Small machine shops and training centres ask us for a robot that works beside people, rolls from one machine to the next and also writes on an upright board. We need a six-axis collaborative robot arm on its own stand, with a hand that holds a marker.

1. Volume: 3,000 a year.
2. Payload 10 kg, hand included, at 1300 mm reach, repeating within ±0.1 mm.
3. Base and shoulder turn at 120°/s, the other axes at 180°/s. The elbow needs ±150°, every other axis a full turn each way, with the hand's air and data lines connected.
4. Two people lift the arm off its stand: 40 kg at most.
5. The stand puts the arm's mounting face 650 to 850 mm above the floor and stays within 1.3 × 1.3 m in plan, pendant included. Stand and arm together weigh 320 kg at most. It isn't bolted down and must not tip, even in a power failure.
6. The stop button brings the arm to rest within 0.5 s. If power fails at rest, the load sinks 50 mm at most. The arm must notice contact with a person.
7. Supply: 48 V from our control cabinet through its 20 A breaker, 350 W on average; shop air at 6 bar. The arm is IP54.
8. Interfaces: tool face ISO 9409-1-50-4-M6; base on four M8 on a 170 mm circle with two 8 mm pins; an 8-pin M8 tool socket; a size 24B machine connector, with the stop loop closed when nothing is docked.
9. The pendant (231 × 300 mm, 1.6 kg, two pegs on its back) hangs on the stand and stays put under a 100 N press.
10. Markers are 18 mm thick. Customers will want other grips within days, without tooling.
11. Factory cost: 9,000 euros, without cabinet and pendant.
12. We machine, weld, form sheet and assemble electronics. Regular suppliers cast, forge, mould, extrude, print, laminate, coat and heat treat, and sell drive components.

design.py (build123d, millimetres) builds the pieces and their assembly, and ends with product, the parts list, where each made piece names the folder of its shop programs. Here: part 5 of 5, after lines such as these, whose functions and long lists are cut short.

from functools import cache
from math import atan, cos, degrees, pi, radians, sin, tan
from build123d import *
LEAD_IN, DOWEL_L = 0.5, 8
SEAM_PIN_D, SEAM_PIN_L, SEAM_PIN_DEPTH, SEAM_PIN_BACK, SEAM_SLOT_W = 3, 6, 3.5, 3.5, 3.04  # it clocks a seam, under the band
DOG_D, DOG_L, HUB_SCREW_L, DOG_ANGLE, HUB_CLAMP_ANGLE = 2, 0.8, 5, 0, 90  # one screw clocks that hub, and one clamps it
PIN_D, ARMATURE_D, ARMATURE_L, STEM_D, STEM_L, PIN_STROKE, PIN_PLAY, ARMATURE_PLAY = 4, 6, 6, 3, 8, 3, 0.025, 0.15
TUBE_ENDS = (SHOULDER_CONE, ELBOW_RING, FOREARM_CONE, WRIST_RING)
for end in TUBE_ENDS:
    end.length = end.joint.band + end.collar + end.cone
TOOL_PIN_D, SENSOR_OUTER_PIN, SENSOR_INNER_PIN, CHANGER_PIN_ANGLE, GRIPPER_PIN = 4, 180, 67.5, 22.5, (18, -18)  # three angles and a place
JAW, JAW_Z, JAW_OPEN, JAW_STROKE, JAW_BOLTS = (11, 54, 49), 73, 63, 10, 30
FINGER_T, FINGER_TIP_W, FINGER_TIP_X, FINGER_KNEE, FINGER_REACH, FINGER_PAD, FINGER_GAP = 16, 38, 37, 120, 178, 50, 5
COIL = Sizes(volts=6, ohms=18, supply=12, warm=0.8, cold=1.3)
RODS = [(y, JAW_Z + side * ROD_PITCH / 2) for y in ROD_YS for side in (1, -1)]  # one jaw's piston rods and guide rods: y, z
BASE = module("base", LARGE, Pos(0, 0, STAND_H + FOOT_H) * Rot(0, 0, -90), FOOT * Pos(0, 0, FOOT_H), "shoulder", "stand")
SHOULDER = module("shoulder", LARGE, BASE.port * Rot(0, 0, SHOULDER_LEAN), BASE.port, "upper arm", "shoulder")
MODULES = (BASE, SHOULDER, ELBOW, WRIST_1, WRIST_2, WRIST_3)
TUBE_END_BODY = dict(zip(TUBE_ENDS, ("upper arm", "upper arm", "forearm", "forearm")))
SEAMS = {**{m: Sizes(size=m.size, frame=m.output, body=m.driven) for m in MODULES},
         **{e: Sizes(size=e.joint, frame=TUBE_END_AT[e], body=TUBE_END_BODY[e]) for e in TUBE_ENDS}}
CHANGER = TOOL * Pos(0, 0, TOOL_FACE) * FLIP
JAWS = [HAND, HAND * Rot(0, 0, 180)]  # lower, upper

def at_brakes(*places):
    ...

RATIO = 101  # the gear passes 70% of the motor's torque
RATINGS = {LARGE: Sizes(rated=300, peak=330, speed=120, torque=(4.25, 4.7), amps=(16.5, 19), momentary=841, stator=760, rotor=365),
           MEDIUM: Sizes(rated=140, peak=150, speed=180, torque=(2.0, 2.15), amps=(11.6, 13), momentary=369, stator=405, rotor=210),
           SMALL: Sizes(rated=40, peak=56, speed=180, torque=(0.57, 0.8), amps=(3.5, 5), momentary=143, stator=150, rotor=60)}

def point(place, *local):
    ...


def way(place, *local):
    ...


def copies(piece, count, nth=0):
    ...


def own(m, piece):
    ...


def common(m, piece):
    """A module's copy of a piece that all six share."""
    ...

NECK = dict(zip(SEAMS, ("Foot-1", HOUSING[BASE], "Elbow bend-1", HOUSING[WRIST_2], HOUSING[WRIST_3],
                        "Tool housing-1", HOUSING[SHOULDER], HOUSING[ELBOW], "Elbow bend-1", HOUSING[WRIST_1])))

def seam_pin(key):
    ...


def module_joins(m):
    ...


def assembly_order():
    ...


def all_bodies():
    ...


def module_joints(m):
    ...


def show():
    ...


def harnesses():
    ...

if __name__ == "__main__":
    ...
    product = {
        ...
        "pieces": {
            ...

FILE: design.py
            **{name: {"bought": size} for name, size in {
                "Castor nut": "ISO7040 M12", "Dock screw": "ISO4762 M4x10", "Insert screw": "ISO4762 M3x8", "Valve screw": "ISO4762 M3x25", "Guard screw": "ISO4762 M4x10",
                "Foot bolt": "ISO4762 M8x35", "Foot pin": "ISO2338 8x20", "Seam pin": f"ISO2338 {SEAM_PIN_D}x{SEAM_PIN_L}", "Tool pin": f"ISO2338 {TOOL_PIN_D}x{DOWEL_L}",
                "Solenoid screw": "ISO4762 M2.5x6", "Retainer screw": "ISO4762 M2.5x6", "Cap screw": "ISO4762 M3x8", "Tube screw": "ISO10642 M3x8",
                "Flange screw": "ISO4762 M4x12", "Sensor screw": "ISO4762 M4x10", "Tool board screw": "ISO4762 M3x12", "Changer screw": "ISO4762 M6x20",
                "Gripper plate screw": "ISO4762 M6x20", "Gripper screw": "ISO4762 M5x20", "Finger screw": "ISO4762 M6x16", "Camera screw": "ISO4762 M4x30",
                "Hub clamp screw": f"ISO4026 M3x{HUB_SCREW_L}", "Tie mount screw": "ISO4762 M4x10", "Clamp screw": "ISO4762 M4x22", "Clamp nut": "ISO10511 M4"}.items()},
            "Tool board spacer": {"bought": "spacer sleeve 3.2 x 6 x 5", "material": "PA6", "finish": "white plastic"}},
        "bodies": all_bodies(),

        "joins": [
            *[[piece, "Column-1", "weld"] for piece in ("Floor plate-1", "Top plate-1", "Low branch-1", "High branch-1")],  # MAG fillet welds
            ["Dock plate-1", "Low branch-1", "weld"], ["Pendant plate-1", "High branch-1", "weld"],
            *[[seat, "Pendant plate-1", "weld"] for seat in copies("Pendant lug", 2) + copies("Pendant rest", 2)],
            *[[gusset, piece, "weld"] for gusset in copies("Gusset", 4) for piece in ("Column-1", "Floor plate-1")],
            *[["Pendant-1", seat, "rests"] for seat in copies("Pendant lug", 2) + copies("Pendant rest", 2)],
            *[[pin, seat, "press"] for pin, seat in zip(copies("Tool pin", 4), ("Tool housing-1", "Tool flange-1", "Gripper plate-1", "Gripper plate-1"))],
            *[[seam_pin(e), f"{e.name}-1", "press"] for e in TUBE_ENDS],
            *[[pin, "Top plate-1", "press"] for pin in copies("Foot pin", 2)], ["Foot cover-1", "Foot-1", "glue"],
            *[[rod, f"Gripper jaw-{k + 1}", "press"] for k in (0, 1) for rod in copies("Gripper rod", len(RODS), k)],
            *[[grommet, "Column-1", "snap"] for grommet in copies("Grommet", 2)],
            *[join for m in MODULES for join in module_joins(m)],
            *[[own(seam, "band"), NECK[key], "press"] for key, seam in SEAMS.items()],  # stretched on, and held by their own tension
            *[[f"{e.name}-1", f"{TUBE_END_BODY[e].capitalize()} tube-1", "glue"] for e in TUBE_ENDS],
            ["Marker-1", "Finger-1", "rests"]],  # both fingers pinch it with the gripper's 74 N
        "joints": [
            *[joint for kind in zip(*map(module_joints, MODULES)) for joint in kind],
            # The jaws shut until the fingers meet, so they grip markers from 10 mm up. A rack in the gripper keeps them in step
            *[{"name": jaw, "type": "slide", "on": "tool", "moves": jaw, "at": point(at, 0, *RODS[0]), "axis": way(at, 1, 0, 0), "range": [-FINGER_GAP, JAW_STROKE]}
              for jaw, at in zip(("lower jaw", "upper jaw"), JAWS)]],
        "stops": [{"joint": m.pin, "at": at, "between": [common(m, "Solenoid plunger"), other]} for m in MODULES
                  for at, other in ((0, common(m, "Brake solenoid")), (-PIN_STROKE, own(m, "bearing plate")))],
        "springs": [{"copy": common(m, "Brake spring"), "from": [m.body, point(at, 0, 0, STEM_L)], "to": [m.pin, point(at)]}
                    for m, at in zip(MODULES, at_brakes(Pos(0, 0, PIN_STROKE + ARMATURE_L)))],
        "couples": [{"follows": m.rotor, "drive": m.name, "ratio": -RATIO
                     if m in (BASE, SHOULDER) else RATIO,
                     "between": [own(m, "wave generator"), own(m, "flexspline" if m in (BASE, SHOULDER) else "circular spline")], "unit": True}
                    for m in MODULES],
        "drives": [
            *[{"joint": m.name, "by": [own(m, "stator"), own(m, "rotor")], "rated": RATINGS[m.size].rated,
               "peak": RATINGS[m.size].peak, "speed": RATINGS[m.size].speed, "brake": True} for m in MODULES],
            *[{"joint": m.pin, "by": [common(m, "Brake solenoid"), common(m, "Solenoid plunger")], "rated": COIL.warm, "peak": COIL.cold, "speed": 100}
              for m in MODULES],
            *[{"joint": jaw, "by": ["Gripper body-1", copies("Gripper rod", len(RODS), k)[0]], "rated": 74, "peak": 90, "speed": 100}
              for k, jaw in enumerate(("lower jaw", "upper jaw"))]],
        "tools": [{"on": "Tool flange-1", "at": point(CHANGER), "payload_kg": 10}],
        "harnesses": harnesses(),
        "order": assembly_order(),
        "show": show(),
        "spec": {"grams": 33500 + 2200 + 276000,
                 "loads": [{"on": "Tool flange-1", "newtons": 100, "way": [0, 0, -1], "at": point(CHANGER)}],
                 "volts": 48, "watts": 350, "ip": 54, "mates": [["Tool flange-1", "PCD 50"], ["Foot-1", "PCD 170"]]},
    }
